We are a small firm that builds subsea machines to order for survey and harbour contractors. A customer wants a tethered seabed crawler that drives on four tracked flippers and works with a four-axis camera arm; we expect single orders from others.

1. Volume is two a year. This is a premium product: reliability outranks price, but nothing should pay off only in series.
2. It works at 3,000 m (30 MPa), in salt water and silt, and for whole shifts in water of 2 to 25 °C.
3. It is at most 1.85 m wide, and 2.5 m long over the tracks with the flippers stretched out level. Our deck gear wants 1,000 kg in air, without ballast.
4. It drives at 0.3 km/h or more and climbs firm slopes of 30°.
5. Each flipper swings on its own, through any number of turns. Together they must raise the belly 300 mm off the floor.
6. The deck carries 500 kg of ballast, also while the robot climbs or raises itself.
7. The arm carries 5 kg at its tool face and reaches at least 1.1 m from its first tilting joint. Our tools bolt on with four M6 on a 50 mm circle. A colour camera watches the tool.
8. Between jobs we must be able to reset the arm's base by hand, from upright to lying forward.
9. Power and data come by our 16 mm tether, 100 m long: 200 V AC, 40 A (8 kW), earth and one optical fibre. On deep dives it starts at our launcher. The robot must take a pull of 8 kN on it.
10. If power or the link fails, everything stops and holds its position.
11. The main electronics must come out for bench work with the arm in place.

# The design

## What has to be lifted, pushed and held

I expect about 1,250 kg with oil and hoses, so 1,750 kg with ballast. Even solid steel loses 13 % of its weight in sea water, so at most 14.9 kN rests on the floor. A 30° slope then asks for 7.5 kN of push. Raising the hull asks each flipper for a quarter of the weight at its nose.

## Letting the sea's pressure in

Dry actuators would need shaft seals against 30 MPa. On a 100 mm output the sea would push with π/4 × 100² × 30 = 236 kN, far more than the joint's own load. So all twelve actuators and the four gear cases are full of oil, held 0.5 bar over the sea by spring-loaded compensators. Walls and seals then carry no depth load. Each corner holds about 16 l and has a 2 l compensator: 12 %, against an expected shrinkage of 5 %.

Apart from the bought camera, only the power and control electronics need to stay dry, in two vessels. The larger is 340 mm across with a 30 mm wall, and its bore sees a hoop stress of 2 × 30 × 170² / (170² − 140²) = 186 MPa. The 60 mm caps, taken as free at their seal's radius of 145 mm, see about 1.24 × 30 × (145/60)² = 217 MPa. That is too close to the yield of 6061, so tubes and caps are 7075-T6, hard anodised.

## A flipper that never unwinds

A track motor inside the flipper would need a slip ring in the sea. Instead both motors stay on the hull. The track shaft, 48 mm, runs through a hollow flipper shaft with a 50 mm bore. The track's actuator sits in line behind it, in a perforated guard. The flipper's actuator lies higher, inside the frame, and drives down through three gears of 19, 62 and 66 teeth, module 3.

The gears multiply torque by 66/19 × 0.93 = 3.23, so 402 N m becomes 1,290 N m, rounded down. The load is 14.9 kN / 4 × 0.315 m = 1,173 N m. At the peak of 2,840 N m the teeth carry 2,840 / 0.099 = 28.7 kN, so the gears are case-hardened 16MnCr5. The brake holds 3,060 N m; four 12 mm dowels pass this into the flipper's inner plate at 117 MPa without help from friction.

## Links instead of a belt

A moulded rubber belt needs a large tool for eight tracks a year. I use a bought steel chain of 90 mm pitch and bolt on 17 laser-cut shoes. Only the small rubber pad needs a mould, and 136 pads a year share it.

Seventeen links on a ten-tooth sprocket put the wheels 315 mm apart. With the flippers straight down, the guards stand 315 + 195 − 130 = 380 mm off the floor. Fifteen links would give 290 mm and fail. Sixteen would pass with 335 mm; the seventeenth is reserve for sinking into silt.

Four tracks push with 4 × 402 / 0.146 = 11 kN. At 39°/s the chain runs 900 × 39/360 = 97.5 mm/s.

## Frame and cases

The frame is welded from S355 flat bar, mostly 75 mm deep and 20 or 16 mm thick. It is drilled for the cases and the arm after welding, so weld distortion doesn't reach their holes. An aluminium frame would save mass, but softens beside its welds, just where the corners load it. The cases are milled from 6061 block: eight a year don't repay a casting pattern. Guards meet the welded frame over shims.

## Five kilos at arm's length

The links are 550, 500 and 180 mm. The forearm stands 140 mm behind the upper arm's line, so the reach is √(1,230² + 140²) = 1,238 mm. I put each estimated mass at its outer end, in air: (13 × 0.55 + 11 × 1.05 + 9 × 1.23) × 9.81 = 292 N m at the shoulder, against 294 rated. The elbow needs 114 of its 137 N m. The 140 mm offset adds at most 3.3 N m to each, less than putting the masses at the outer ends overstates.

All actuators share one layout in three sizes: frameless motor, 160 to 1 strain wave set, crossed roller bearing, spring brake and two absolute encoders. A planetary gearbox would be cheaper, but longer and with backlash at the camera. The motors need 0.86, 1.84 and 2.51 N m before losses and are rated 1.4, 2.9 and 4.3 N m. The upper tube, 120 × 5 mm with 60 mm holes, sees about 30 MPa at the shoulder's peak of 647 N m.

The pedestal stands between two brackets with a pivot bolt and an arc of holes, which gives five tilts from 0 to 90°. A powered fifth joint would add an actuator for a setting changed between jobs. A sling must hold the arm meanwhile. If it slipped, the arm would fall on the hands at the bolts, so its two legs hook into removable M10 swivel eyes on the upper tube's sides, just below the elbow. I estimate that 80 kg tilt, and each eye alone is rated for 300 kg in any direction. The eyes come off before a dive, and M10 screws, not in the model yet, must blank their holes. Before release, the lift must be tried under load through all five tilts.

## Keeping the electronics cool

A 5 kW supply turns 200 V AC into 48 V. At full load I expect 400 W of loss, too much to leave to stirred air in a sealed tube. The supply's baseplate is screwed to an aluminium saddle whose curved back lies in the vessel's bore, pressed there by weight and springs. I estimate 15 W/K to the sea, so 85 % of the loss warms the baseplate by 0.85 × 400 / 15 = 23 K. Screwing the saddle fast would strain tray and cap as the bore shrinks at depth, so it floats.

Eight servo boards serve the flippers and tracks; four more sit in a junction cylinder behind the shoulder, so just two hoses cross from vessel to arm. If the link or the stop loop opens, the contactor drops and gates switch off every bridge and brake coil.

## Hoses, oil lines and tether

Each actuator has one keyed plug and an oil line of its own. Spare hose arches over the side bays, loops over the elbow and lies in a bight under the deck cover for the pedestal's tilt. The tether ends in a bought 10 kN termination under the rear top rail. Between its stringers, 336 mm apart, the rail sees at most 8,000 × 336 / 4 / 5,000 = 134 MPa in bending.

## Building it and opening it

Actuators and cases are closed on the bench. The cases are bolted to the painted frame, then the drive actuators to the cases. The track shaft goes in from inboard, and the flipper is built outward from its inner plate. For service, the deck cover, plugs, earth lead and straps come off and the vessel rises 60 mm on its own eyes, moves 80 mm aft while rising further, and leaves upward. Its tray hangs on one cap and docks blind to the other.

## Check against the brief

1. Two a year: met by cut, turned and milled parts, with one small mould; not costed.
2. Depth: away from holes, the caps' 217 MPa stand against about 430 for 7075-T6 plate this thick; the rise round their ports must be worked out, and a pressure test must prove it. Salt water and silt: zinc anodes are fitted, and cassette seals with dirt lips on the running gear, but only plain lip seals on the arm's joints; anode life must be worked out and seal wear tested. Whole shifts at 25 °C: to be tested, as the saddle's contact is an estimate.
3. Width: met, 1,641 mm over the chain tensioners' blocks. Length: met, about 2,205 mm. Mass: missed, about 1,150 kg before oil and cables. With oil and hoses, 250 kg must come off before release: the steel frame weighs only about 200 kg, so cases and flippers must be lightened too, which may cost stiffness.
4. Speed: met, 0.35 km/h. Slope: the push suffices; grip is to be tested.
5. Endless flippers: met. Belly height: met, 380 mm. With the flippers level it is only 65 mm, the price of actuators in line with the tracks.
6. Ballast: met for flipper torque on level ground with the flippers pointing outward, where the stretched arm brings the front pair to about 1,230 of 1,290 N m each. That is close for estimated masses, but the peak of 2,840 N m covers the 90/12 = 7.5 s of a lift. The deck's ties see 1,225 × 141 / 4 / 4,167 = 10 MPa. On a slope the lower pair carries more than its share and may draw on its peak torque, so raising the hull there is to be tested. The lifting eyes stand 114 mm from the ballast studs, so weights must be notched or narrow there.
7. Reach: met, 1,238 mm. Payload: met in water for a load centred at the tool face, as the two outer actuators displace 2 l each: 292 − 2 × 1.025 × (0.55 + 1.05) × 9.81 = 260 of 294 N m. In air the estimated masses leave almost no reserve, so the arm's parts must be weighed before it lifts 5 kg on deck. The tool pattern and camera are provided.
8. Arm base: met, five settings; the lift through them is to be tried under load.
9. Feed: met; the supply draws about 28 A at 200 V, and 30 A behind the tether's voltage drop, of 40 A. Pull: met in line with the termination, with 134 MPa in the rail against a yield of 345; a steep upward pull is to be tested.
10. Holding: met. The shoulder's brake holds 3.2 × 160 = 512 N m against 292, the elbow's 208 against 114, each flipper's 3,060 against about 1,230, and each track's 880 against about 270 on the slope.
11. Electronics out with the arm on: met; 80 mm aft, the vessel's sockets clear the pedestal by 4 mm and the rear cross rail by 27 mm.

The model still has the 250 kg that must come off, and lacks the M10 screws for the arm eyes' holes.

design.py (build123d, millimetres) builds the pieces and their assembly, and ends with product, the parts list, where each made piece names the folder of its shop programs. Its other words: bodies: what moves as one, the first standing still; joins: how the copies of a body hold; joints: a tree, each at 0 in the pose drawn; couples: gears, screws, belts and cables; cables: drawn only; order: each copy with the way it comes from, and how far; show: about six seconds of the product at work; carries: the load of its use; yearly: how many are made in a year; spec: the ratings, loads, sizes and flows of such a product; drives: what moves each axis; tools: tool points with their payload. Part 1 of 5:

FILE: design.py
"""Four-flipper seabed crawler with a four-axis camera arm, built for the pressure of 3,000 m."""

import math
from functools import partial
from itertools import combinations
from types import SimpleNamespace

from build123d import *


FLIPPER_ANGLE, SHOULDER_ANGLE, ELBOW_ANGLE, WRIST_ANGLE = 30, 47, 45, 25

# Fits and fasteners. Screws are A4-80, those inside the oil class 12.9; all are set in threadlocker, and screw plugs in thread sealant.
SLIP, WIDE_SLIP = 0.04, 0.1  # off a spigot's diameter; the wider one on large spigots and where the bore is milled
RING_GRIP, CUP_GRIP = 0.02, 0.08  # interference of a bearing ring that has a shoulder on one side only; of a tapered cup in aluminium
TIGHT = 0.06  # on a pressed pin's diameter
EDGE_BREAK = 0.3  # on the cut edges of plates and cases that are too large to be tumbled
PITCH = {3: 0.5, 4: 0.7, 5: 0.8, 6: 1, 8: 1.25, 10: 1.5, 12: 1.75, 16: 2, 20: 2.5}
CLEAR = {3: 3.4, 4: 4.5, 5: 5.5, 6: 6.6, 8: 9, 10: 11, 12: 13.5}
HEAD = {3: 5.5, 4: 7, 5: 8.5, 6: 10, 8: 13, 10: 16, 12: 18}  # ISO 4762
SOCKET = {3: 2.5, 4: 3, 5: 4, 6: 5, 8: 6, 10: 8, 12: 10}
BUTTON = {5: 9.5, 6: 10.5, 8: 14, 10: 17.5}  # ISO 7380
CORD, GLAND_W, GLAND_DEPTH = 2.5, 3.3, 2  # O-rings on spigots
PORT, PORT_PITCH, PORT_GRIP, PORT_SPOT = 20, 1.5, 7, 29  # M20 x 1.5 port of a subsea socket, and its spot face
SOCKET_HIGH, PLUG_GRIP = 22, 12
PLUG, LONG_PLUG = (28, 30, 48), (36, 70, 110)  # the locking sleeve's diameter and length, and the length with the boot
PLUG_END, LONG_PLUG_END = (SOCKET_HIGH - PLUG_GRIP + size[2] for size in (PLUG, LONG_PLUG))
OIL_LINE, OIL_THREAD, OIL_GRIP, OIL_BORE, NIPPLE, OIL_ELBOW = 8, 10, 6, 5, 22, 10  # a fitting's reach, and its height on the elbow
UNION = SimpleNamespace(thread=12, pitch=1, grip=7, long=13, across=14)  # the nut that closes a ferrule on each end of an oil line
ANODE, ANODE_HOLES, BUTTON_ANODE = (125, 30, 14), 70, (30, 12)
DOWEL, SMALL_DOWEL, DOWEL_L, DOWEL_FIT = 8, 6, 20, 0.02  # pressed into one piece; the other is reamed so much wider

# Frame: heights count from the flipper pivots
FRAME_L, FRAME_W, RAIL_H, RAIL_T = 1460, 840, 75, 20
LOW_RAIL, DECK = 180, 455
WINDOW = DECK - LOW_RAIL - 2 * RAIL_H
WHEELBASE = 1170
CROSS_X, CROSS_T = 452, 16
STRINGER_T, END_STRINGER_Y, MID_STRINGER_Y, TIE_X = 12, 168, 253, 297
END_POST_Y, SIDE_POST_X, CROSS_POST_Y, CROSS_POST_W = 285, 260, 100, 50
CRADLE_X, CRADLE_T, SKID_D, SKID_BORE, SKID_L, SKID_Y, SKID_Z = 70, 15, 32, 24, 750, 140, 67
SKID_X, CRADLE_ANODE = (SKID_L - SKID_D) / 2, (310, 207)
STRUT_Y, STRUT_T, STRUT_TOP, BUFFER, BUFFER_Z, BUFFER_SQUEEZE = 70, 12, 230, (20, 16, 12), 136, 1  # the buffer's diameter, height and stud
COVER_X, COVER_SCREWS_X, SHEET = (-332, 460), (-260, 80, 420), 3
PANEL, PANEL_SCREWS = (596, 270), (560, 234)
END_PLATE, END_PLATE_Z, END_PLATE_SCREWS = (580, 95), 238, [(y, z) for y in (-275, 275) for z in (202, 242)]
TIE_W, TIE_H, LIFTING_TIE_H = 40, 25, 40
EYE_X, EYE = 183, SimpleNamespace(d=20, shank=30, collar=40, collar_h=14, outside=72, inside=40, high=76)
BLOCK, BLOCK_Y, BLOCK_SCREWS, STUD, STUD_L = (110, 110, 20), 320, [(0, -38), (0, 38)], 16, 160
BALLAST_NUT = (24, 14.8)  # ISO 4032

# Corner case: x toward the robot's middle, y up, z outward from the frame's side
CASE = [(-145, -125, 25), (145, -125, 25), (245, 175, 60), (245, 435, 25), (-145, 435, 25)]
CASE_T, LID_T = 150, 22
TUB_H = CASE_T - LID_T
GEAR_ROOM = [(-125, -105, 14), (130, -105, 14), (225, 178, 40), (225, 415, 14), (-125, 415, 14)]
CASE_FLOOR, BOSS_TOP, SEAL_LINE = 25, 52, 15
CASE_BOLTS = [(u, v) for u in (-105, -35, 35, 100, 205) for v in (LOW_RAIL + 35, DECK - 40)]
LID_SCREWS = [(-138, v) for v in (*range(-45, 316, 60), 400)] + [(-30, 428), (130, 428), (238, 400), (238, 315), (238, 195), (224, 135), (204, 75), (154, -75), (70, -118), (-70, -118)]
LID_DOWELS, LID_DOWEL_DEPTH, LID_SLOT = [(-137, 115), (237, 340)], 10, 1  # the far dowel has so much room along a slot in the lid
LID_ROW = [(u, 205) for u in range(-112, 209, 80)]  # blind M10 holes for outboard gear, blanked by screws
GRILLE_W, GRILLE_T, GRILLE_HOLE, GRILLE_PITCH, GRILLE_TOP, GRILLE_Z, GRILLE_SCREWS = 126, 5, {6: 40, 3: 32}, (55, 60), 395, 70, 50
BOND_Y, BOND_W, BOND_T, BOND_REACH = GRILLE_TOP - 100, 14, 2, 60
RING_D, RING_BORE, RING_T, RING_PCD = 102, 60, 5, 82
OIL_PORT, OIL_PLUG_Z = (190, 312), 76
CASE_PLUG = SimpleNamespace(d=8, pitch=1, long=8)  # DIN 906: its thread tapers 1 in 16 and wedges flush, so it can't be run in among the gears
MODULE, PINION_Z, IDLER_Z, WHEEL_Z, BACKLASH, GEAR_EFFICIENCY = 3, 19, 62, 66, 0.2, 0.93  # two meshes, with bearings and seals
GEAR_Z, GEAR_W = 56, 50
GEAR_HOLE, IDLER_HOLES, WHEEL_HOLES = 25, (124, 12), (142, 14)  # lightening holes: their size, circle and count
IDLER_Y = MODULE * (WHEEL_Z + IDLER_Z) / 2
PINION_Y = IDLER_Y + MODULE * (IDLER_Z + PINION_Z) / 2
IDLER_PIN, IDLER_FOOT, IDLER_COLLAR, PIN_PLAY = 40, 36, 56, 0.02  # the pin, its pressed end and its collar
NEEDLES, THRUST_WASHER = (47, 20), (60, 3.5)  # HK4020 and LS4060
IDLER_BORE = NEEDLES[0] - 0.04  # only their interference holds the drawn cups
HOLLOW_D, HOLLOW_BORE, HOLLOW_KEY = 80, 50, (22, 14, 70, 9)  # two keys to DIN 6885: width, height, length, depth in the shaft
TAPER, TAPER_CUP, TAPER_Z, CUP_STOP = (80, 125, 29), 22, (44, 117), 112  # 32016; back faces of the cups
LOCK_NUT, HUB_PLAY = (105, 15), 0.4  # KM16; the end play of the gear between the cones
GEAR_HUB, ABUTMENT = 102, (90, 6)  # the hub steps down at its ends to clear the bearings' cages
CARRIER_D, CARRIER_SPIGOT, CARRIER_T, CARRIER_PCD, MAIN_SEAL = 180, 145, 15, 163, (100, 130, 12)
HUB_D, HUB_PCD, HUB_SPIGOT = 160, 130, 90
HUB_DOWEL = SimpleNamespace(d=12, long=22, pcd=116, count=4)  # without friction they carry the brake's 3,060 N m at 117 MPa
HUB_WASHER = (13, 24, 2.5)  # ISO 7089; a screw's 40 kN press the plate, which is bare there, with 130 MPa
NECK_D, NECK_BORE, NECK_SPIGOT, NECK_PCD, NECK_L, NECK_STEP, NECK_FACE = 110, 70, 78, 92, 31, 39, 73
ADAPTER_T, SHAFT_FLANGE = 36, (100, 12)
PINION_BEARING, SHAFT_BEARING, CAP_BEARING, NOSE_BEARING = (30, 62, 16), (45, 75, 16), (30, 55, 13), (35, 62, 14)
SHAFT_SEAL, CAP_SEAL, NOSE_SEAL = (45, 80, 10), (30, 62, 10), (35, 65, 10)
TRACK_SHAFT, SHAFT_BEARING_Z = 48, 166
GUARD_HALF, GUARD_LOW, GUARD_CHAMFER, GUARD_L, GUARD_TAB, GUARD_TOP, GUARD_HOLE, GUARD_BEND = 123, -130, 72, 248, 48, 202, 55, 6
GUARD_HOLES, GUARD_BAND, GUARD_SLOPE = [(140, -10), (205, -10), (205, 62)], (45, 125, 205), (-45, 150)
GUARD_SCREWS, GUARD_EAR, EAR_SCREW = [(212, 192), (236, 192)], (28, 42), (15, 28)
SHIM, CLINCH = (20, 2), (8.75, 0.9, 11, 4)  # shims take up the welded frame's tolerance; an M6 clinch nut's shank and body
GUSSET, GUSSET_T = [(0, 0), (190, 0), (190, -15), (160, -15, 4), (15, -175, 4), (15, -210), (0, -210)], 15
GUSSET_HOLES, GUSSET_SCREWS, GUSSET_ANODE = [(45, -45, 62), (108, -27, 30), (24, -112, 26)], (177, -195), (80, -85, 48)

# Flipper: x from pivot to nose, z across from the track's middle
TRACK_Y, TRACK_W = 702.5, 230
TRACK_Z = TRACK_Y - FRAME_W / 2
LINKS, LINK, SPROCKET_Z = 17, 90, 10
PITCH_R = LINK / 2 / math.sin(math.pi / SPROCKET_Z)
FLIPPER_L = (LINKS - SPROCKET_Z) * LINK / 2
LINK_H, LINK_GAP, LINK_T, BUSHING, LUG, SHOE_BOLTS = 34, 26, 12, 24, (40, 58, 8), 43
SHOE_W, SHOE_T, PAD_H, PAD_TOP = 78, 8, 32, (200, 56, 40)  # the tread's length, its width in the middle and at the ends
PAD_RELIEF = (8, 2)  # over each bolt's tip
PIVOT_Z = FLIPPER_L * math.sin(math.radians(FLIPPER_ANGLE)) + PITCH_R * math.cos(math.pi / SPROCKET_Z) + LINK_H / 2 + SHOE_T + PAD_H
PLATE, SIDE_R, SIDE_IN = 12, 128, 88
SIDE_OUT = SIDE_IN + PLATE
CAP_D, CAP_T, CAP_PCD = 185, 10, 150
TIE_SCREWS, TIE_Y, TIE_T, TIE_WAIST, SLIDE_SCREWS = (136, 206), 92, 20, (143, 204), (158, 189)
SLIDE_LIP, SLIDE_PLAY = (45, 8, 9), 2  # the lips that guide the links
LIMITER = SimpleNamespace(d=9, long=18, flange=14, thick=1.5)  # sleeves that take the screws' preload in the slides
TENSION_SCREWS, TAKE_UP = [(a, b) for a in (-20, 18, 56) for b in (-48, 48)], 10
JACK, JACK_X, JACK_SCREWS, AXLE_END = (16, 50, 18), 58, 17, 24
TRACK_ANODE_X = 170
DISC_T, SPROCKET_TIP, DISC_BORE, DISC_PCD, DISC_FLANGE, DISC_FLANGE_T = 20, 154, 80, 102, 124, 16
SPROCKET_WINDOWS, NOSE_WINDOWS = (56, 182), (42, 172)  # their size and circle
NOSE_RIB, NOSE_RIM = LINK_GAP - 2, 220  # the rib between the links, and the bore under the treads
SPROCKET_BORE, SPROCKET_HUB, SPROCKET_KEY, NOSE_HUB, NOSE_SEAT = 45, 90, (14, 9, 80, 5.5), 130, 36  # two keys
NOSE_PORT, CAPSULE = 28, (30, 28, 12, 8)  # the nose hub's compensator: diameter, height, shank and its grip
DIAPHRAGM_T, CAP_GAP, CAP_ROOM, BREATHER_PCD = 6, 6, 5, 30  # in the hub cap: the gap between bearing and seal, and the sea's room
BREATHER_HEAD = 3  # the height of the head that tightens on the hub cap's face
CIRCLIPS = {35: SimpleNamespace(t=1.5, groove=33, slot=1.6, back=3.9, lug=5.6, gap=5),  # DIN 471
            45: SimpleNamespace(t=1.75, groove=42.5, slot=1.85, back=4.7, lug=6.7, gap=5)}

# Arm: heights count from the deck
SHOULDER_Z, UPPER_L, FORE_L, FORE_OFFSET, HAND_L, TIP_D = 335, 550, 500, 140, 180, 140
ARM_BASE, ARM_BASE_T = (-145, 250, 200), 10
ARM_BASE_SCREWS = [(x, s * y) for x, y in ((-135, 185), (-135, 60), (133, 185), (133, 60)) for s in (-1, 1)]
PEDESTAL_X, PEDESTAL_IN, PEDESTAL_TOP, PEDESTAL_SCREWS = (-105, 113), 128, 185, (-85, 4, 93)
PEDESTAL_HOLES, PEDESTAL_ANODE = [(52, 105, 85), (228, 62, 70), (-45, 135, 44)], (215, 135)
TILT_BRACKET, TILT_T = [(-123, 10), (113, 10), (113, 38, 5), (20, 38, 20), (-45, 132, 15), (-123, 132, 15)], 20
TILT_PIVOT, TILT_R, TILT_STEP, TILT_LOCK, TILT_SCREWS = (-74, 62), 45, 22.5, (60, 25), (-105, -10, 90)
FITTED = SimpleNamespace(d=10, long=30, thread=8, grip=13, head=16, high=7)  # ISO 7379
WASHER = (8.4, 16, 1.6)  # ISO 7089
TURRET_W, TURRET_IN, TURRET_SCREWS, SOCKET_TILT = 135, 66, [23 * (k - 2.5) for k in range(6)], 15
TURRET_DOWELS = (-46, 46)
WEB_H, WEB_SCREWS, TURRET_BLANKS = 48, (14, 37), {10: (-30, -92), 6: (60, -53)}  # the last are tapped holes for outboard gear, blanked by screws
ROOT_YOKE = SimpleNamespace(wide=135, span=158, top=135, ribs=34, screws=[(-55, 7), (0, 7), (55, 7), (-55, 26), (55, 26)], dowels=[(-40, 17), (40, 17)])
TIP_YOKE = SimpleNamespace(wide=100, span=130, top=145, ribs=45, screws=[(-36, 7), (0, 7), (40, 7), (-36, 30), (40, 30)], dowels=[(-26, 19), (30, 19)])
YOKE_DOWEL = SimpleNamespace(d=10, long=24)  # two take a drive's peak torque from the driven cheek into its yoke, at 103 MPa or less
UPPER_TUBE = SimpleNamespace(d=120, wall=5, long=UPPER_L - ROOT_YOKE.top - TIP_D / 2, hole=60, holes=(68, 168, 268), screws=[22.5 + 45 * k for k in range(8)])
FORE_TUBE = SimpleNamespace(d=100, wall=3, long=FORE_L - TIP_YOKE.top - TIP_D / 2, hole=42, holes=(45, 110, 175, 240), screws=[25, 155, 205, 335])
PLUG_T, PLUG_SCREWS, HOSE_SLOT = 25, [(x, y) for x in (-20, 20) for y in (-34, 34)], (80, 30)
ARM_EYE = SimpleNamespace(z=15, spot=26, flat=1.5)  # two eyes hold the arm while its pedestal is tilted: their distance from the upper tube's end, and their spot faces
CHEEK_R, STUB, PIVOT_CAP = 50, 30, (40, 60, 4, 50)  # the cap's spigot, flange, its thickness, screw circle
FOOT_W, TOOL_PCD = 110, 50
CAMERA_X, CAMERA_D, HOLDER, HOLDER_Z, HOLDER_SCREWS = 97, 44, (66, 70), (135, 195), 28
JUNCTION = SimpleNamespace(d=165, wall=15, long=330, cap=35, spigot=10, x=211, z=260, pcd=150, ports=[(x, y) for x in (-35, 35) for y in (-35, 35)], valve=(0, 42), anode=(0, -40),
                           straps=PEDESTAL_IN + PLATE / 2, plug=LONG_PLUG, service_y=-35, services={(-1, 1): "feed", (-1, -1): "signal", (1, -1): "signal", (1, 1): "signal"})
JUNCTION_BORE = 130
CAMERA_LEAD, LEAD_ANGLE, LEAD_LIFT, CLIP_END = 6, -30, 5, 45  # where it lies round the tubes, how far off them; its clips from their ends
SADDLE_TOP, STRAP_W, STRAP_T, STRAP_FOOT, STRAP_BEND, STRAP_SCREW = 230, 22, 2, 26, 3, 17
LINER, LINER_SQUEEZE = 4, 0.8  # rubber under straps and saddles; at depth the larger vessel's radius shrinks by 0.35

# Electronics vessel
VESSEL = SimpleNamespace(d=340, wall=30, long=510, cap=60, spigot=5, z=265, pcd=320, ports=[(s * x, y) for x, y in ((110, 38), (88, 72), (55, 100)) for s in (-1, 1)], valve=(0, 118), anode=(0, 0),
                         straps=CRADLE_X, plug=PLUG, service_y=100, services={(-1, -1): "feed", (-1, 1): "signal", (1, -1): "mains", (1, 1): "fibre"})
CRADLE_TOP, REGISTER = 235, (283, 6)  # the bore that centres a cap, and its depth
GUIDE = SimpleNamespace(d=6, long=30, grip=10, hole=6.8, angles=(22.5, 157.5))  # pins that centre and clock a cap 10 before its dock meets
VESSEL_EYE = SimpleNamespace(d=10, shank=17, collar=25, collar_h=9, outside=45, inside=25, high=47, flat=1, angles=(55, 125))
VESSEL_WAY = [(0, 0, 60), (80, 0, 55), (0, 0, 700)]  # out of its cradles, aft from under the arm, and up through the deck
MAIN_TRAY, ARM_TRAY = SimpleNamespace(long=490, wide=274, z=8, flange=100, dock=1), SimpleNamespace(long=301, wide=124, z=-14, flange=44, dock=-1)
TRAY_FLANGE, STANDOFF = 32, 8
DOCK = SimpleNamespace(high=32, plug=12, socket=10, pin=4, pin_long=10, pins=20, mouth=10, lead=3)  # joins a tray to its far cap: over the main tray, under the other
DOCK_GAP, DOCK_WIPE = 2, 5  # between plug and socket on deck, for the sea pushes the caps together; how deep the contacts engage with no gap
BRACKET, BRACKET_X, BRACKET_T = [(0, 0), (380, 0), (380, -22), (15, -22, 8), (15, -72), (0, -72)], 114, 12
BRACKET_SCREWS, BRACKET_FOOT, BRACKET_BOLTS = (22, 137.5, 252.5, 367.5), 15, (-38, -62)
BOARD, BOARD_T, BOARD_HOLES = (100, 70), 1.6, [(x, y) for x in (-46, 46) for y in (-31, 31)]
BOARD_PORTS = {"power": (-41, 11), "bus": (-41, -14), "motor": (41, 11), "feedback": (41, -14)}
CONTROL_PORTS = {"supply": (-41, 14), "link": (-41, -12), "bus": (41, 12), "stop": (41, -14)}
LEAK_PORT = (-24, -28)
MAIN_WAYS, WAY_D = [(0, 32), (-41, 137), (41, 137)], 24  # over the power supply's terminals
ARM_WAYS = [(53, y) for y in (107, 132, 178, 203)] + [(-53, y) for y in (178, 203)]
RUBBER_GROMMET_HOLE = 12  # hole in the panel
RUBBER_GROMMET_T = 3  # panel thickness
RUBBER_GROMMET_BORE = 8  # bore, for the cable
RUBBER_GROMMET_OD = 16  # flange diameter
RUBBER_GROMMET_F = 2  # flange thickness, each side
RUBBER_GROMMET_H = 7  # height over all
RUBBER_GROMMET_SKIN = 0  # skin that closes the bore at the outer face, 0 if open
# The runners' play takes what the bores shrink at depth; the trays' far ends lie 1.0 and 0.6 low at most
MAIN_TRAY.runner = SimpleNamespace(inner=108, thick=12, play=0.6, screws=[(116, 0), (129, 0)], screw=16)
ARM_TRAY.runner = SimpleNamespace(inner=44, thick=20, play=0.4, screws=[(55, -4.5), (55, 4.5)], screw=10)
EARTH_Y, SUPPLY_EARTH_Y, CHOPPER, CHOPPER_Y = 76, 56, (36, 74, 18), -103
TOOTHED, RING_LUG = (6.4, 11, 0.7), SimpleNamespace(wide=10, thick=1.7, reach=18, tube=5.5, bore=4)  # DIN 6798 washer and crimp lug, both for M6
MAIN_BOARDS, ARM_BOARDS, CONTROL_AT = [(y, x) for y in (-88, 88) for x in (80, 195, 310, 425)], [50 + 71 * k for k in range(4)], 425
SUPPLY, SUPPLY_Y, SUPPLY_GAP = (211, 470, 84), 20, 11  # it lies so far from the tray's cap and under the tray, baseplate down
SUPPLY_SCREWS = [(x, y) for x in (-95, 95) for y in BRACKET_SCREWS[1::2]]
HANGER, HANGER_FLOAT = SimpleNamespace(d=6, long=16, thread=5, grip=9.5, head=10, high=4.5), 1  # ISO 7379; its slot in the tray gives so much more room each way
SPRING, SPRING_WASHER = SimpleNamespace(wire=1, mean=8, free=13, rate=5.7), (6.4, 12, 1.6)  # DIN 2098 and ISO 7089, on each hanger
# The heat saddle's back is under the bore's radius by half of what that shrinks at depth. Its channels are (x, depth), its drain (width, depth), its lead-in (length, depth)
HEAT_SADDLE = SimpleNamespace(under=0.2, channel=20, channels=[(-60, 26), (-30, 40), (0, 46), (30, 40), (60, 26)], drain=(6, 3), lead=(10, 2), seat=12,
                              screws=[(x, y) for x in (-82, 82) for y in range(35, 436, 100)])
MODULES = {"Contactor": ((50, 60, 58), [(0, 95)]), "Converter": ((60, 100, 30), [(0, 200)]), "Fibre converter": ((60, 80, 24), [(0, 310)]),
           "Fuse block": ((20, 90, 34), [(-41.5, 215), (41.5, 215)]), "Service fuse block": ((20, 36, 34), [(40, 96)]),
           "Precharge relay": ((24, 36, 40), [(-39, 96)]), "Precharge resistor": ((20, 50, 16), [(-41.5, 315)])}

# Oil shrinks by 5 % at depth and in the cold; each compensator holds 12 % or more of what it serves. Their ports are (angle, distance from the foot)
COMPENSATOR = SimpleNamespace(d=130, long=240, holes=90, screw=8, grip=14, reach=85, ports=[(-30, 18), (0, 18), (30, 18)], y=80, z=237)  # 2 l for a corner's 16 l
ARM_COMPENSATOR = SimpleNamespace(d=60, long=95, holes=36, screw=6, grip=8, reach=48, ports=[(90, 55), (90, 80)], x=152, z=58)  # 0.15 l for two actuators' 1.2 l at most
HOSE, TETHER, FIBRE_LEAD = 18, 16, 6
ARCH, BIGHT = (112, (292, 332), DECK + 20), SimpleNamespace(x=-100, y=-192, gap=-225, top=DECK - 14, low=DECK - 126)  # the ties over a side bay; the arm's spare hose
SLEW_LOOP = SimpleNamespace(x=320, out=122, z=295)  # the shoulder's hose bends on 3.5 diameters or more over the whole slew
ELBOW_LOOP = SimpleNamespace(x=207, z=565)  # the wrist's hose and oil line are still slack with the elbow fully folded
BAND = SimpleNamespace(wide=4.8, thick=1.4, head=(5, 7, 8))  # a cable tie
PAIR, TWIN = [(0, -HOSE / 2, HOSE), (0, HOSE / 2, HOSE)], [(0, 0, HOSE), (0, -(HOSE + OIL_LINE) / 2, OIL_LINE)]
BUNDLES = {"Hose tie": PAIR, "Arm tie": PAIR + [(0, s * (HOSE + OIL_LINE / 2), OIL_LINE) for s in (-1, 1)], "Line tie": TWIN,
           "Lead tie": TWIN + [(-7, -10, CAMERA_LEAD)]}  # what each tie holds: x, y and diameter
CLEAT, CLEAT_Y, CLEAT_SCREWS, CLEAT_CONE, CLEAT_BOOT = (80, 24, 44), -45, 56, (40, 55), (34, 130)  # the cone that grips the tether's yarns, and its bend restrictor


def module(**sizes):
    """An actuator's sizes, with the levels that follow from them. z runs from the output face to the rear cap."""
    a = SimpleNamespace(**sizes)
    a.bearing_top = a.bearing_z + a.bearing[2]
    a.cup_z = a.bearing_top + 6
    a.boss_top = a.cup_z + round(0.084 * a.pd, 1)
    a.spline_z = a.cup_z + a.cup
    a.sleeve_z = a.spline_z + a.spline_w
    a.hub_top = a.sleeve_z + a.hub_high
    a.stack_z = a.hub_top + 0.5
    a.stack_top = a.stack_z + a.stack
    a.shield_z = a.stack_top + a.windings + 3
    a.brake_z = a.shield_z + a.shield
    a.encoder_z = a.brake_z + a.brake[1]
    a.port_z = a.shield_z - PORT / 2 - 1
    a.rear_bearing_z = a.brake_z - 9
    a.pilot_z = a.boss_top - 5.5
    a.bleed_z = a.bearing_top + 7.5, a.shield_z - OIL_WAY / 2
    return a


# The three actuators, oil-filled
RATIO, MOUNT_Z, PILOT, PILOT_H, BRAKE_SHAFT, BRAKE_FLAT = 160, 13, 20, 5, 12, 5
REAR_BEARING, PILOT_BEARING = (15, 28, 7), (10, 19, 5)  # 6902 and 6800: pressed on the rotor shaft; their outer rings slide into H7 seats, between two shoulders
OIL_WAY, AIR_HOLE, BLEED_PLUG = 4, 3.5, (8, 6)
# bleeds: the angles from the socket at which two plugs open the gear's room and the motor's and brake's. The upper pair of a drive lets the air out and the lower one drains it;
# the shoulder's first pair is on top, the slew's second faces forward, and those of elbow and wrist are on top with the arm stretched 75 degrees forward
TIP = module(name="Tip", d=TIP_D, front=1, cap_z=119, long=129, cap_pcd=125, cap_screw=(5, 12), seal=(70, 85, 8), bearing=(60, 90, 13), bearing_z=12, out=(48, 8, 6), dowel_r=29.5, oil_z=45,
             size=32, pd=81.28, spline_d=110, spline_w=14, pcd=100, stack_screw=(5, 90), cup=23.8, boss=52, boss_bore=26, boss_pcd=40, boss_screw=(8, 30), hub=31.4, hub_high=6.2, shaft=14, key=(5, 5, 14, 3),
             motor=85, stack=13, windings=5.5, gap=63, rotor=51, torque=1.4, shield=5, brake=(83, 14, 1.3, 11), bleeds=(255,), rated=137, peak=372, grams=(445, 178, 267, 335, 120, 300, 380))
ROOT = module(name="Root", d=150, front=2, cap_z=133, long=145, cap_pcd=172, cap_screw=(6, 16), seal=(80, 95, 8), bearing=(70, 100, 13), bearing_z=13, out=(56, 8, 8), dowel_r=34, oil_z=45, spigot=134, flange=196,
              size=40, pd=101.6, spline_d=135, spline_w=17, pcd=120, stack_screw=(6, 100), cup=28.6, boss=64, boss_bore=32, boss_pcd=50, boss_screw=(10, 30), hub=31.4, hub_high=7.4, shaft=14, key=(5, 5, 18, 3),
              motor=100, stack=18, windings=6, gap=75, rotor=62, torque=2.9, shield=5, brake=(100, 14, 3.2, 15), bleeds=(285, 165), rated=294, peak=647, grams=(850, 340, 510, 590, 212, 350, 600))
DRIVE = module(name="Drive", d=180, front=2, cap_z=164, long=176, cap_pcd=167, cap_screw=(6, 25), seal=(100, 120, 12), bearing=(80, 120, 16), bearing_z=19, out=(80, 12, 8), oil_z=56, spigot=135, flange=224, flange_pcd=202,
               size=45, pd=114.3, spline_d=155, spline_w=19, pcd=140, stack_screw=(8, 120), cup=31.3, boss=72, boss_bore=32, boss_pcd=54, boss_screw=(12, 35), hub=41.9, hub_high=8.2, shaft=19, key=(6, 6, 20, 3.5),
               motor=115, stack=25, windings=6.5, gap=87, rotor=72, torque=4.3, shield=8, brake=(112, 20, 5.5, 20), bleeds=(75, 285), rated=402, peak=882, grams=(1150, 460, 690, 925, 367, 700, 1100))
FLANGE_T, CUP_RING_T = 14, 3
WINDOW_W, NOTCH_W, LEAD_PLUG = PORT + 2, 12, (5.5, 18, 8)

UP, DOWN, EAST, WEST, NORTH, SOUTH = (0, 0, 1), (0, 0, -1), (1, 0, 0), (-1, 0, 0), (0, 1, 0), (0, -1, 0)
ON = (Align.CENTER, Align.CENTER, Align.MIN)
UNDER = (Align.CENTER, Align.CENTER, Align.MAX)
SIDES = (-1, 1)


# ---------------------------------------------------------------- Features


def polar(r, angle):
    return r * math.cos(math.radians(angle)), r * math.sin(math.radians(angle))


def circle(pcd, count, z, start=0, at=(0, 0)):
    """Points on a bolt circle."""
    return [(at[0] + x, at[1] + y, z) for x, y in (polar(pcd / 2, start + 360 * k / count) for k in range(count))]


def level(points, z):
    return [(p[0], p[1], z) for p in points]


def spots(points, way=UP):
    return [Plane(p, z_dir=way).location for p in points]


def profile(points, edge=0.5):
    """The half section of a turned piece from (diameter, z) corners. Outside corners get a chamfer: edge, or a corner's third figure."""
    corners = [Vector(p[0] / 2, p[1]) for p in points]
    sense = sum(a.cross(b).Z for a, b in zip(corners, corners[1:] + corners[:1]))
    path = []
    for k, here in enumerate(corners):
        before, after = (here - corners[k - 1]).normalized(), (corners[(k + 1) % len(corners)] - here).normalized()
        size = points[k][2] if len(points[k]) > 2 else edge
        square = here.X > 0 and before.cross(after).Z * math.copysign(1, sense) > 0.99
        path += [here - before * size, here + after * size] if square and size else [here]
    return Face(Wire.make_polygon([(p.X, 0, p.Y) for p in path]))


def gland(d, z, slip=SLIP):
    """Corners of an O-ring groove in a spigot of diameter d, centred on z, in rising order."""
    root = d - 2 * GLAND_DEPTH
    return [(d - slip, z - GLAND_W / 2, 0), (root, z - GLAND_W / 2), (root, z + GLAND_W / 2), (d - slip, z + GLAND_W / 2, 0)]


def outline(points, z=0):
    """A flat outline from (x, y) corners; a third figure rounds that corner."""
    with BuildSketch() as sketch:
        with BuildLine():
            Polyline([p[:2] for p in points], close=True)
        make_face()
        for x, y, *radius in points:
            if radius:
                fillet(sketch.vertices().sort_by_distance((x, y, 0))[0], radius[0])
    return sketch.sketch.faces()[0].moved(Pos(0, 0, z))


def bore(points, d, depth, way=UP):
    """Plain holes that enter at the points, from the side that way points to."""
    with Locations(*spots(points, way)):
        Cylinder(d / 2, depth, align=UNDER, mode=Mode.SUBTRACT)


def tapped(points, d, grip, way=UP):
    """Blind tapped holes for screws that enter by grip."""
    depth = math.ceil(2 * (grip + 1.5 * PITCH[d])) / 2
    bore(points, d, depth, way)
    bore(points, round(d - PITCH[d] + 0.01, 1), depth + 2 * PITCH[d], way)


def sunk(points, d, depth, way=UP):
    """Clearance holes with a counterbore that hides a cap screw's head."""
    bore(points, CLEAR[d], depth, way)
    bore(points, HEAD[d] + 1, d + 0.5, way)


def seat(at, d, depth, way=UP):
    """A bore for a spigot or bearing, with its lead-in."""
    bore([at], d, depth, way)
    with Locations(*spots([at], way)):
        Cone(d / 2, d / 2 + 0.8, 0.8, align=UNDER, mode=Mode.SUBTRACT)


def circlip_groove(d, z):
    """Corners of a circlip's groove that starts at z, in rising order."""
    clip = CIRCLIPS[round(d)]
    return [(d, z, 0), (clip.groove, z), (clip.groove, z + clip.slot), (d, z + clip.slot, 0)]


def key_seat(key, d, z, sides=(1,)):
    """DIN 6885 key seats in a shaft of diameter d, on its +x side or on both, centred on z."""
    width, _, length, depth = key
    for s in sides:
        extrude(Plane((s * (d / 2 - depth), 0, z), x_dir=UP, z_dir=(s, 0, 0)) * slot(length, width), amount=depth + 1, mode=Mode.SUBTRACT)


def keyway(key, d, z0, z1, count=1):
    """Keyways through a hub of bore d, the first on its +x side."""
    width, height, _, depth = key
    with Locations((0, 0, z0)), PolarLocations(0, count):
        Box(d / 2 + height - depth + 0.3, width, z1 - z0, align=(Align.MIN, Align.CENTER, Align.MIN), mode=Mode.SUBTRACT)


def slot(length, width):
    with BuildSketch() as sketch:
        SlotOverall(length, width)
    return sketch.sketch.faces()[0]


def teeth(count):
    """The outline of a hobbed spur gear, with a tooth on +x."""
    r, pressure, tip = MODULE * count / 2, math.radians(20), 0.3 * MODULE
    sink, half_gap = 1.25 * MODULE - tip, math.pi * MODULE / 4 + BACKLASH / 2
    side = half_gap - sink * math.tan(pressure) - tip / math.cos(pressure)
    root = []
    for normal in map(math.radians, (90, 65, 45, 32, 25, 20)):
        reach = sink / math.sin(normal) + tip
        across, high = reach * math.cos(normal), r - reach * math.sin(normal)
        root.append((math.hypot(across, high), (side - sink / math.tan(normal)) / r + math.atan2(across, high)))
    flank = [root[-1]]
    for k in range(1, 6):
        radius = root[-1][0] + (r + MODULE - root[-1][0]) * (k / 5) ** 1.5
        roll = math.acos(r * math.cos(pressure) / radius)
        flank.append((radius, half_gap / r + math.tan(roll) - roll - math.tan(pressure) + pressure))
    edges, step = [], 360 / count
    for k in range(count):
        gap = (k + 0.5) * step
        left, right = ([Vector(polar(radius, gap + way * math.degrees(angle))) for radius, angle in root + flank[1:]] for way in SIDES)
        land = Vector(polar(r + MODULE, gap + step - math.degrees(flank[-1][1])))
        edges += [Edge.make_spline(left[::-1]), Edge.make_line(left[0], right[0]), Edge.make_spline(right), Edge.make_three_point_arc(right[-1], polar(r + MODULE, gap + step / 2), land)]
    return Face(Wire(edges))


# ---------------------------------------------------------------- Actuators


def stack_holes(a, z):
    """Eleven of the circular spline's twelve holes take screws; the output encoder's leads go through the first."""
    return circle(a.pcd, 12, z)[1:]


def cup_holes(a, z):
    return circle(a.boss_pcd, 8, z, 22.5)


def output_holes(a, z):
    return circle(a.out[0], a.out[1], z)


def output_dowels(a, z):
    """They carry torque, and let a link go on in one position only."""
    return [(*polar(a.dowel_r, angle), z) for angle in (22.5, 157.5)]


def oil_port(a):
    return a.d / 2, 0, a.oil_z


def bleed_ports(a, d, z):
    """Where the air's ways leave the diameter d, and their directions."""
    return [((*polar(d / 2, angle), z), (*polar(1, angle), 0)) for angle in a.bleeds]


def brake_holes(a, z):
    return circle(a.brake[0] - 9, 3, z, 60)


def cap_seat(a):
    """Where the rear cap's screws bear: sunk on the arm, proud on the running gear."""
    return a.long - (a is not DRIVE) * (a.cap_screw[0] + 0.5)


def make_housing(a):
    outside = [(a.d, a.front, 1), (a.d, a.cap_z)]
    if a is ROOT:
        outside = [(a.spigot - WIDE_SLIP, a.front, 1), (a.spigot - WIDE_SLIP, MOUNT_Z), (a.d, MOUNT_Z), (a.d, a.cap_z - FLANGE_T), (a.flange, a.cap_z - FLANGE_T), (a.flange, a.cap_z)]
    if a is DRIVE:
        outside = [(a.spigot - WIDE_SLIP, a.front, 1), *gland(a.spigot, 7.5, WIDE_SLIP), (a.spigot - WIDE_SLIP, MOUNT_Z), (a.flange, MOUNT_Z), (a.flange, MOUNT_Z + FLANGE_T), (a.d, MOUNT_Z + FLANGE_T), (a.d, a.cap_z)]
    lip, seal_floor = a.bearing[1] - 10, a.front + a.seal[2]
    inside = [(a.spline_d, a.cap_z, 1), (a.spline_d, a.bearing_top), (a.bearing[1], a.bearing_top), (a.bearing[1], a.bearing_z), (lip, a.bearing_z), (lip, seal_floor), (a.seal[1], seal_floor), (a.seal[1], a.front)]
    with BuildPart() as housing:
        revolve(profile(outside + inside if a is not TIP else [(a.d - 10, a.front, 0), (a.d - 10, a.cap_z, 0)] + inside), Axis.Z)
        if a is TIP:
            # The barrel runs out into a foot that stands on the arm's tube
            with BuildSketch(Plane.XY.offset(a.front)):
                Circle(a.d / 2 - 0.01)
                add(outline([(0, -FOOT_W / 2), (a.d / 2, -FOOT_W / 2, 6), (a.d / 2, FOOT_W / 2, 6), (0, FOOT_W / 2)]))
                fillet([v for v in vertices() if 0 < v.X < a.d / 2 - 10 and abs(abs(v.Y) - FOOT_W / 2) < 0.01], 12)
                Circle(a.d / 2 - 8, mode=Mode.SUBTRACT)
            extrude(amount=a.cap_z - a.front)
            tapped([(a.d / 2, x, TIP_YOKE.span / 2 + y) for x, y in PLUG_SCREWS], 6, 10, EAST)
        tapped(stack_holes(a, a.bearing_top), a.stack_screw[0], a.stack_screw[1] - a.brake_z + a.bearing_top)
        if a is ROOT:
            bore(circle(a.cap_pcd, 12, a.cap_z), 6, FLANGE_T)
        else:
            tapped(circle(a.cap_pcd, 6, a.cap_z, 30), a.cap_screw[0], a.cap_screw[1] - cap_seat(a) + a.cap_z)
        if a is DRIVE:
            bore(circle(a.flange_pcd, 6, MOUNT_Z + FLANGE_T, 30), CLEAR[10], FLANGE_T)
        bore([(a.d / 2, 0, a.port_z)], PORT, (a.d - a.spline_d) / 2 + 2, EAST)
        if a is not TIP:
            bore([(a.d / 2, 0, a.port_z)], PORT_SPOT, 1, EAST)
        bore([oil_port(a)], OIL_THREAD, (a.d - a.spline_d) / 2 + 2, EAST)
        for z in a.bleed_z:
            for point, way in bleed_ports(a, a.d, z):
                bore([point], BLEED_PLUG[0], (a.d - a.spline_d) / 2 + 2, way)
    return housing.part


def port_face(a):
    return a.d / 2 - (a is not TIP)


def make_output(a):
    shoulder, seat_d, pilot = a.bearing[0] + 8, a.bearing[0], a.boss_bore - SLIP
    top, face, ring = a.boss_top - 0.5, a.bearing_top, PILOT_BEARING[1]
    with BuildPart() as flange:
        revolve(profile([(0, -PILOT_H), (PILOT - SLIP, -PILOT_H), (PILOT - SLIP, 0), (a.seal[0], 0, 1), (a.seal[0], a.bearing_z - 1, 0.3), (shoulder, a.bearing_z - 1), (shoulder, a.bearing_z, 0), (seat_d, a.bearing_z),
                         (seat_d, face), (pilot, face), (pilot, top), (ring, top, 0.3), (ring, a.pilot_z), (16, a.pilot_z, 0), (16, a.pilot_z - 2), (0, a.pilot_z - 2)]), Axis.Z)
        tapped(output_holes(a, 0), a.out[2], 8, DOWN)
        tapped(cup_holes(a, face), a.boss_screw[0], a.boss_screw[1] - (a.boss_top + CUP_RING_T - face))
        if a is not DRIVE:
            bore(output_dowels(a, 0), SMALL_DOWEL, DOWEL_L - PLATE, DOWN)
    return flange.part


def make_bearing_clamp(a):
    """Lies between output and flexspline; both its faces are laid in retaining compound."""
    with BuildPart() as clamp:
        revolve(profile([(a.boss_bore, a.bearing_top), (a.bearing[0] + 6 - WIDE_SLIP, a.bearing_top), (a.bearing[0] + 6 - WIDE_SLIP, a.cup_z - 1), (a.boss, a.cup_z - 1), (a.boss, a.cup_z), (a.boss_bore, a.cup_z)], 0.3), Axis.Z)
        bore(cup_holes(a, a.cup_z), CLEAR[a.boss_screw[0]], 6)
    return clamp.part


def make_cup_ring(a):
    with BuildPart() as ring:
        Cylinder(a.boss / 2, CUP_RING_T, align=ON)
        bore([(0, 0, CUP_RING_T)], a.boss_bore + 0.5, CUP_RING_T)
        bore(cup_holes(a, CUP_RING_T), CLEAR[a.boss_screw[0]], CUP_RING_T)
    return ring.part


def make_spline_carrier(a):
    """Holds the crossed roller bearing down and carries the circular spline."""
    nose, room, step = a.bearing[1] - 10, round(a.pd) + 3, a.bearing_top + 5
    with BuildPart() as carrier:
        revolve(profile([(nose, a.bearing_top), (a.spline_d - WIDE_SLIP, a.bearing_top), (a.spline_d - WIDE_SLIP, a.spline_z), (room, a.spline_z), (room, step), (nose, step)]), Axis.Z)
        bore(circle(a.pcd, 12, a.spline_z), CLEAR[a.stack_screw[0]], a.spline_z - a.bearing_top)
        with Locations((a.spline_d / 2, 0, a.bearing_top)):  # way for the output encoder's lead
            Box(a.spline_d - nose + 4, 6, 4.5, align=ON, mode=Mode.SUBTRACT)
        bore([(a.spline_d / 2, 0, a.oil_z)], OIL_WAY, (a.spline_d - room) / 2 + 1, EAST)  # leads the housing's oil port inside
        for point, way in bleed_ports(a, a.spline_d, a.bleed_z[0]):
            bore([point], OIL_WAY, (a.spline_d - room) / 2 + 1, way)
    return carrier.part


def make_stator_sleeve(a):
    relief = [(round(a.pd) + 3, a.sleeve_z, 0.3), (round(a.pd) + 3, a.sleeve_z + 1), (a.motor - 3, a.sleeve_z + 1, 0.3)]
    with BuildPart() as sleeve:
        revolve(profile(relief + [(a.motor - 3, a.stack_z, 0.3), (a.motor + 0.05, a.stack_z), (a.motor + 0.05, a.shield_z), (a.spline_d - WIDE_SLIP, a.shield_z), (a.spline_d - WIDE_SLIP, a.sleeve_z)]), Axis.Z)
        bore(circle(a.pcd, 12, a.shield_z), CLEAR[a.stack_screw[0]], a.shield_z - a.sleeve_z)
        with Locations((a.spline_d / 2, 0, a.shield_z - WINDOW_W)):  # window behind the socket
            Box(a.spline_d - a.motor + 8, WINDOW_W, WINDOW_W, align=ON, mode=Mode.SUBTRACT)
        with Locations(*[Pos(0, 0, a.bleed_z[1]) * Rot(0, 0, angle) for angle in a.bleeds]):  # the air's ways to the bleed plugs
            Box(a.spline_d / 2, OIL_WAY, OIL_WAY, align=(Align.MIN, Align.CENTER, Align.CENTER), mode=Mode.SUBTRACT)
    return sleeve.part


def make_rotor_shaft(a):
    collar, top = a.stack_top + 1.5, a.encoder_z + 5.5
    with BuildPart() as shaft:
        revolve(profile([(0, a.pilot_z), (PILOT_BEARING[0], a.pilot_z), (PILOT_BEARING[0], a.spline_z + 0.5), (a.shaft - 0.02, a.spline_z + 0.5), (a.shaft - 0.02, a.hub_top), (a.rotor - 0.03, a.hub_top),
                         (a.rotor - 0.03, a.stack_top), (a.rotor + 4, a.stack_top, 0.3), (a.rotor + 4, collar, 0.3), (18, collar), (18, a.rear_bearing_z, 0.3), (REAR_BEARING[0], a.rear_bearing_z),
                         (REAR_BEARING[0], a.brake_z - 1), (BRAKE_SHAFT - 0.02, a.brake_z - 1), (BRAKE_SHAFT - 0.02, top), (0, top)]), Axis.Z)
        key_seat(a.key, a.shaft, rotor_key_z(a))
        with Locations((BRAKE_FLAT, 0, a.brake_z)):  # flat for the brake's hub and the encoder's magnet
            Box(4, BRAKE_SHAFT, 40, align=(Align.MIN, Align.CENTER, Align.MIN), mode=Mode.SUBTRACT)
    return shaft.part


def rotor_key_z(a):
    return a.spline_z + 2 + a.key[2] / 2


def make_thrust_sleeve(a):
    """Holds the wave generator against its shoulder. It is lapped to the measured stack before the pilot bearing goes on, so that the rotor has 0.05 of end play."""
    low = a.pilot_z + PILOT_BEARING[2]
    with BuildPart() as sleeve:
        revolve(profile([(10.05, low), (12.5, low), (12.5, low + 2), (a.shaft + 5, low + 2), (a.shaft + 5, a.spline_z), (10.05, a.spline_z)], 0.3), Axis.Z)
    return sleeve.part


def lead_plug_x(a):
    return a.brake[0] / 2 + LEAD_PLUG[0] / 2 + 0.3


def make_end_shield(a):
    floor = a.rear_bearing_z + REAR_BEARING[2]
    with BuildPart() as shield:
        revolve(profile([(REAR_BEARING[1], a.rear_bearing_z, 0.3), (38, a.rear_bearing_z, 0.3), (38, a.shield_z), (a.spline_d - WIDE_SLIP, a.shield_z), (a.spline_d - WIDE_SLIP, a.brake_z), (24, a.brake_z), (24, floor, 0.3), (REAR_BEARING[1], floor)]), Axis.Z)
        bore(stack_holes(a, a.brake_z), CLEAR[a.stack_screw[0]], a.shield)
        bore(brake_holes(a, a.brake_z), 4, a.shield)
        bore([point for point, _ in bleed_ports(a, a.spline_d - 2 * AIR_HOLE, a.brake_z)], AIR_HOLE, a.shield)  # the brake's room vents into the sleeve's ways
        with BuildSketch(Plane.XY.offset(a.shield_z)):  # open to the rim, so that the shield goes on past the leads and their plugs
            with Locations((a.brake[0] / 2, 0)):
                RectangleRounded(40, NOTCH_W, 5, align=(Align.MIN, Align.CENTER))
        extrude(amount=a.shield, mode=Mode.SUBTRACT)
    return shield.part


def make_rear_cap(a):
    rim, room, low = (a.flange if a is ROOT else a.d), a.encoder_z + 6.5, a.cap_z - 9
    stub = a.long + {"Tip": 1 + PLATE, "Root": 1 + 2 * PLATE}.get(a.name, 0)
    end = [(STUB - SLIP, a.long), (STUB - SLIP, stub, 1), (0, stub)] if a is not DRIVE else [(0, a.long)]
    with BuildPart() as cap:
        revolve(profile([(0, room), (a.spline_d - 12, room), (a.spline_d - 12, low), (a.spline_d - WIDE_SLIP, low, 1), *gland(a.spline_d, low + 4.5, WIDE_SLIP), (a.spline_d - WIDE_SLIP, a.cap_z), (rim, a.cap_z), (rim, a.long, 1)] + end), Axis.Z)
        if a is DRIVE:
            bore(circle(a.cap_pcd, 6, a.long, 30), CLEAR[a.cap_screw[0]], a.long - a.cap_z)
        else:
            sunk(circle(a.cap_pcd, 6, a.long, 30), a.cap_screw[0], a.long - a.cap_z)
        if a is ROOT:
            bore(circle(a.cap_pcd, 6, a.long), CLEAR[6], a.long - a.cap_z)
    return cap.part


def make_circular_spline(a):
    with BuildPart() as ring:
        revolve(profile([(1.002 * a.pd, 0, 0), (a.spline_d, 0), (a.spline_d, a.spline_w), (1.002 * a.pd, a.spline_w, 0)], 1), Axis.Z)
        bore(circle(a.pcd, 12, a.spline_w), CLEAR[a.stack_screw[0]], a.spline_w)
    return ring.part

def make_flexspline(a):
    d, t, boss, rim = 0.993 * a.pd, 0.012 * a.pd, a.boss_top - a.cup_z, a.cup + a.spline_w
    with BuildPart() as cup:
        revolve(profile([(a.boss_bore, 0), (a.boss, 0), (a.boss, t / 2), (d - 8 * t, t / 2), (d - t, 4 * t), (d - t, a.cup - t), (d, a.cup), (d, rim), (d - 3 * t, rim),
                         (d - 3 * t, 4.5 * t), (d - 9 * t, 1.5 * t), (a.boss, 1.5 * t), (a.boss, boss), (a.boss_bore, boss)], 0), Axis.Z)
        bore(cup_holes(a, boss), CLEAR[a.boss_screw[0]], boss)
    return cup.part


def make_wave_generator(a):
    top, race = a.spline_w - 0.3, 0.82 * a.pd
    with BuildPart() as plug:
        revolve(profile([(a.shaft, 0), (0.95 * a.pd, 0), (0.95 * a.pd, top), (race + 5, top), (race + 5, top - 4), (race - 5, top - 4), (race - 5, top), (a.hub, top), (a.hub, a.spline_w + a.hub_high), (a.shaft, a.spline_w + a.hub_high)], 0), Axis.Z)
        keyway(a.key, a.shaft, 0, a.spline_w + a.hub_high)
    return plug.part


def make_stator(a):
    coil, top = a.motor - 5, a.stack + a.windings
    with BuildPart() as stator:
        revolve(profile([(a.motor, 0), (a.motor, a.stack), (coil, a.stack), (coil, top, 2), (a.gap + 2, top, 2), (a.gap + 2, a.stack), (a.gap, a.stack), (a.gap, 0),
                         (a.gap + 2, 0), (a.gap + 2, -a.windings, 2), (coil, -a.windings, 2), (coil, 0)], 0), Axis.Z)
    return stator.part


def make_ring(inside, outside, high):
    """Magnet rotors, encoder rings and lip seals, by their three sizes."""
    with BuildPart() as ring:
        revolve(profile([(inside, 0), (outside, 0), (outside, high), (inside, high)], 0.3), Axis.Z)
    return ring.part


def make_brake_body(a):
    d, high, *_ = a.brake
    with BuildPart() as body:
        revolve(profile([(22, 0), (d, 0), (d, high), (22, high), (22, 6.2), (d - 18, 6.2), (d - 18, 1.8), (22, 1.8)], 0), Axis.Z)
        bore(brake_holes(a, high), CLEAR[4], high)
    return body.part


def flatted_bore(low, high):
    with BuildSketch(Plane.XY.offset(low)) as hole:
        Circle(BRAKE_SHAFT / 2)
        split(bisect_by=Plane.YZ.offset(BRAKE_FLAT + 0.02), keep=Keep.BOTTOM)
    extrude(hole.sketch, amount=high - low, mode=Mode.SUBTRACT)


def make_brake_disc(a):
    with BuildPart() as disc:
        revolve(profile([(0, 1), (20, 1), (20, 2), (a.brake[0] - 20, 2), (a.brake[0] - 20, 6), (20, 6), (20, 11), (0, 11)], 0), Axis.Z)
        flatted_bore(0, 12)
    return disc.part


def make_encoder_reader(a):
    with BuildPart() as reader:
        revolve(profile([(16, 0), (a.brake[0], 0), (a.brake[0], 2), (46, 2), (46, 5.5), (31, 5.5), (31, 2), (16, 2)], 0), Axis.Z)
        bore(brake_holes(a, 2), CLEAR[4], 2)
    return reader.part


def make_encoder_magnet():
    with BuildPart() as magnet:
        with Locations((0, 0, 2.3)):
            Cylinder(15, 3.2, align=ON)
        flatted_bore(0, 6)
    return magnet.part


# ---------------------------------------------------------------- Standard parts


def hex_socket(af, top, depth):
    with BuildSketch(Plane.XY.offset(top)) as socket:
        RegularPolygon(af / 2, 6, major_radius=False)
    extrude(socket.sketch, amount=-depth, mode=Mode.SUBTRACT)


def make_cap_screw(d, length):
    with BuildPart() as screw:
        revolve(profile([(0, -length), (d, -length, min(0.6, d / 10)), (d, 0), (HEAD[d], 0, 0), (HEAD[d], d, d / 10), (0, d)]), Axis.Z)
        hex_socket(SOCKET[d], d, 0.55 * d)
    return screw.part


def make_button_screw(d, length):
    with BuildPart() as screw:
        revolve(profile([(0, -length), (d, -length, 0.6), (d, 0), (BUTTON[d], 0), (BUTTON[d], 0.08 * d), (0.88 * BUTTON[d], 0.27 * d), (0.68 * BUTTON[d], 0.43 * d), (0.45 * BUTTON[d], 0.55 * d), (0, 0.55 * d)], 0), Axis.Z)
        hex_socket(SOCKET[d] - 1, 0.55 * d, 0.35 * d)
    return screw.part


def make_hex_bolt(d, length):
    with BuildPart() as bolt:
        with BuildSketch():
            RegularPolygon(HEAD[d] / 2, 6, major_radius=False)
        extrude(amount=0.66 * d)
        revolve(profile([(0, -length), (d, -length, 0.6), (d, 0, 0), (0, 0)]), Axis.Z)
    return bolt.part


def make_set_screw(d, length):
    with BuildPart() as screw:
        revolve(profile([(0, -length), (d, -length), (d, 0), (0, 0)], 0.6), Axis.Z)
        hex_socket(d / 2, 0, d / 2.5)
    return screw.part


def make_pin(d, low, high):
    with BuildPart() as pin:
        revolve(profile([(0, low), (d, low), (d, high), (0, high)]), Axis.Z)
    return pin.part


def make_key(key):
    with BuildPart() as bar:
        extrude(slot(key[2], key[0]), amount=key[1])
    return bar.part


def make_bearing_ring(size, outer):
    """A ring of a rolling bearing; the rolling parts are drawn with the outer one."""
    race = size[0] + 0.32 * (size[1] - size[0])
    return make_ring(race + 0.5, size[1], size[2]) if outer else make_ring(size[0], race, size[2])


def make_taper_ring(outer):
    d, outside, wide = TAPER
    cup = [(105, 0), (outside, 0), (outside, TAPER_CUP), (117, TAPER_CUP)]
    cone = [(d, 0), (100, 0), (104.8, 0.5), (116.5, TAPER_CUP), (104, wide), (d, wide)]
    with BuildPart() as ring:
        revolve(profile(cup if outer else cone, 1), Axis.Z)
    return ring.part


def make_lock_nut():
    with BuildPart() as nut:
        revolve(profile([(HOLLOW_D, 0), (LOCK_NUT[0], 0), (LOCK_NUT[0], LOCK_NUT[1], 4), (HOLLOW_D, LOCK_NUT[1])]), Axis.Z)
        with PolarLocations(LOCK_NUT[0] / 2, 4):
            Box(7, 8, LOCK_NUT[1], align=ON, mode=Mode.SUBTRACT)
    return nut.part


def make_nut(d, across, high):
    with BuildPart() as nut:
        with BuildSketch():
            RegularPolygon(across / 2, 6, major_radius=False)
        extrude(amount=high)
        revolve(profile([(d, 0, 0), (1.16 * across, 0, 0.1 * high), (1.16 * across, high, 0.1 * high), (d, high, 0)]), Axis.Z, mode=Mode.INTERSECT)
    return nut.part


def make_clinch_nut():
    shank, deep, body, high = CLINCH
    with BuildPart() as nut:
        revolve(profile([(6, -deep), (shank, -deep), (shank, 0), (body, 0), (body, high), (6, high)], 0), Axis.Z)
    return nut.part


def make_fitted_bolt(f):
    end = -f.long - f.grip
    with BuildPart() as bolt:
        revolve(profile([(0, end), (f.thread, end), (f.thread, -f.long), (f.d - 0.02, -f.long), (f.d - 0.02, 0), (f.head, 0), (f.head, f.high), (0, f.high)]), Axis.Z)
        hex_socket(5, f.high, 4)
    return bolt.part


def make_shim():
    """Slides in from above, over its screw."""
    with BuildPart() as shim:
        with BuildSketch():
            Rectangle(SHIM[0], SHIM[0])
            with Locations((0, -SHIM[0] / 2)):
                SlotCenterToCenter(SHIM[0], CLEAR[6], rotation=90, mode=Mode.SUBTRACT)
        extrude(amount=SHIM[1])
    return shim.part


def make_o_ring(inside, cord=CORD):
    with BuildPart() as ring:
        Torus((inside + cord) / 2, cord / 2)
    return ring.part


def make_socket():
    with BuildPart() as socket:
        revolve(profile([(0, -PORT_GRIP), (PORT, -PORT_GRIP), (PORT, SOCKET_HIGH), (0, SOCKET_HIGH)]), Axis.Z)
        with BuildSketch():
            RegularPolygon(PORT / 2 + 2, 6, major_radius=False)
        extrude(amount=9)
    return socket.part


def make_plug(size):
    """A keyed cable plug: its locking sleeve, and the boot that takes the hose."""
    d, sleeve, long = size
    with BuildPart() as plug:
        revolve(profile([(PORT, 0), (d, 0, 1), (d, sleeve, 2), (HOSE + 6, sleeve), (HOSE + 6, (2 * sleeve + long) / 3), (HOSE + 1, long), (0, long), (0, PLUG_GRIP), (PORT, PLUG_GRIP)], 0), Axis.Z)
    return plug.part


def make_relief_valve():
    with BuildPart() as valve:
        revolve(profile([(0, -PORT_GRIP), (PORT, -PORT_GRIP), (PORT, 13, 1), (0, 13)]), Axis.Z)
        with BuildSketch():
            RegularPolygon(PORT / 2 + 2, 6, major_radius=False)
        extrude(amount=7)
    return valve.part


def make_lead_plug():
    with BuildPart() as plug:
        Box(*LEAD_PLUG, align=ON)
    return plug.part


def dock_ears(tray, z):
    return [(s * (tray.flange / 2 + 5), -DOCK.plug / 2, z) for s in SIDES]


def make_dock_plug(tray):
    """Floats on its foot; its funnels catch the socket's pins up to 4 off, and these centre it. It mates at y = 0."""
    with BuildPart() as plug:
        Box(tray.flange, DOCK.plug, DOCK.high, align=(Align.CENTER, Align.MAX, Align.MIN))
        Box(tray.flange + 20, DOCK.plug, 3, align=(Align.CENTER, Align.MAX, Align.MIN))
        bore(dock_ears(tray, 3), CLEAR[3], 3)
        bore([(0, 0, (DOCK.high + s * DOCK.pins) / 2) for s in SIDES], DOCK.pin + 0.2, DOCK.plug, NORTH)
        with Locations(*spots([(0, 0, (DOCK.high + s * DOCK.pins) / 2) for s in SIDES], NORTH)):
            Cone(DOCK.pin / 2 + 0.1, DOCK.mouth / 2, DOCK.lead, align=UNDER, mode=Mode.SUBTRACT)
    return plug.part


def make_dock_socket(tray):
    with BuildPart() as socket:
        Box(tray.flange, DOCK.high, DOCK.socket, align=ON)
        sunk([(x, 0, DOCK.socket) for x, *_ in tray_screws(tray, 0)], 5, DOCK.socket)
        with Locations(*circle(DOCK.pins, 2, DOCK.socket, 90)):
            Cylinder(DOCK.pin / 2, DOCK_GAP + DOCK.pin_long - DOCK.lead, align=ON)
        with Locations(*circle(DOCK.pins, 2, DOCK.socket + DOCK_GAP + DOCK.pin_long, 90)):
            Cone(DOCK.pin / 2, DOCK.pin / 4, DOCK.lead, align=UNDER)
    return socket.part


def make_anode():
    with BuildPart() as anode:
        Box(*ANODE, align=ON)
        chamfer(anode.edges().group_by(Axis.Z)[-1], 2)
        sunk(anode_holes(ANODE[2]), 6, ANODE[2])
    return anode.part


def anode_holes(z, at=(0, 0), angle=0):
    return circle(ANODE_HOLES, 2, z, angle, at)


def make_button_anode():
    d, high = BUTTON_ANODE
    with BuildPart() as anode:
        revolve(profile([(0, 0), (d, 0), (d, high, 2), (0, high)]), Axis.Z)
        sunk([(0, 0, high)], 6, high)
    return anode.part


def make_eye_bolt(size):
    with BuildPart() as eye:
        revolve(profile([(0, -size.shank), (size.d, -size.shank), (size.d, 0), (size.collar, 0), (size.collar, 5), (8, size.collar_h), (0, size.collar_h)]), Axis.Z)
        with Locations(Pos(0, 0, size.high - size.outside / 2) * Rot(90, 0, 0)):
            Torus((size.outside + size.inside) / 4, (size.outside - size.inside) / 4)
    return eye.part


def make_circlip(size):
    r = size.groove / 2
    with BuildPart() as clip:
        with BuildSketch():
            with Locations((0, 0.2 * size.back)):
                Circle(r + 0.8 * size.back)
            Rectangle(3 * size.gap, r + size.lug, align=(Align.CENTER, Align.MAX))
            Circle(r + size.lug, mode=Mode.INTERSECT)
            Circle(r, mode=Mode.SUBTRACT)
            Rectangle(size.gap, 2 * r, align=(Align.CENTER, Align.MAX), mode=Mode.SUBTRACT)
        extrude(amount=size.t)
        bore([(s * size.gap, -r - 2.5, size.t) for s in SIDES], 2.5, size.t)
    return clip.part


def make_rubber_grommet_grommet():
    with BuildPart() as grommet:
        with Locations((0, 0, RUBBER_GROMMET_F / 2), (0, 0, -RUBBER_GROMMET_T - RUBBER_GROMMET_F / 2)):
            Cylinder(RUBBER_GROMMET_OD / 2, RUBBER_GROMMET_F)
        fillet(grommet.edges(), 0.4 * RUBBER_GROMMET_F)
        with Locations((0, 0, -RUBBER_GROMMET_T / 2)):
            Cylinder(RUBBER_GROMMET_HOLE / 2, RUBBER_GROMMET_T)  # the groove that the panel sits in
        with Locations((0, 0, RUBBER_GROMMET_F - RUBBER_GROMMET_SKIN)):
            Cylinder(RUBBER_GROMMET_BORE / 2, RUBBER_GROMMET_H - RUBBER_GROMMET_SKIN, align=(Align.CENTER, Align.CENTER, Align.MAX), mode=Mode.SUBTRACT)
        rims = grommet.edges().filter_by(GeomType.CIRCLE).filter_by(lambda e: abs(e.radius - RUBBER_GROMMET_BORE / 2) < 0.01).sort_by(Axis.Z)
        fillet(rims[:1] if RUBBER_GROMMET_SKIN else rims, 0.2 * RUBBER_GROMMET_F)
    return grommet.part


def make_cable_clip(tube):
    """Its saddle is bonded to a tube whose axis is z."""
    with BuildPart() as clip:
        with BuildSketch():
            with Locations((tube.d / 2 + LEAD_LIFT, 0)):
                Circle(LEAD_LIFT)
                Rectangle(2 * LEAD_LIFT, 2 * LEAD_LIFT, align=(Align.MAX, Align.CENTER))
                Circle(CAMERA_LEAD / 2, mode=Mode.SUBTRACT)
            Circle(tube.d / 2, mode=Mode.SUBTRACT)
        extrude(amount=6, both=True)
    return clip.part


def girth(bundle, out):
    """What a band encloses that lies so far out from a bundle."""
    rounds = [(Vector(x, y), d / 2 + out) for x, y, d in bundle]
    with BuildSketch() as sketch:
        for (a, r), (b, q) in combinations(rounds, 2):
            right, left = ((b - a).normalized().rotate(Axis.Z, s * math.degrees(math.acos((r - q) / (b - a).length))) for s in SIDES)
            Polygon(a + right * r, b + right * q, b + left * q, a + left * r, align=None)
        for at, r in rounds:
            with Locations(at):
                Circle(r)
    return sketch.sketch


def make_cable_tie(bundle):
    """A cable tie, drawn tight round a bundle that runs along z."""
    with BuildPart() as band:
        with BuildSketch():
            add(girth(bundle, BAND.thick))
            add(girth(bundle, 0), mode=Mode.SUBTRACT)
        extrude(amount=BAND.wide / 2, both=True)
        with Locations((-(HOSE + BAND.thick + BAND.head[0]) / 2, 0)):
            Box(*BAND.head)
    return band.part
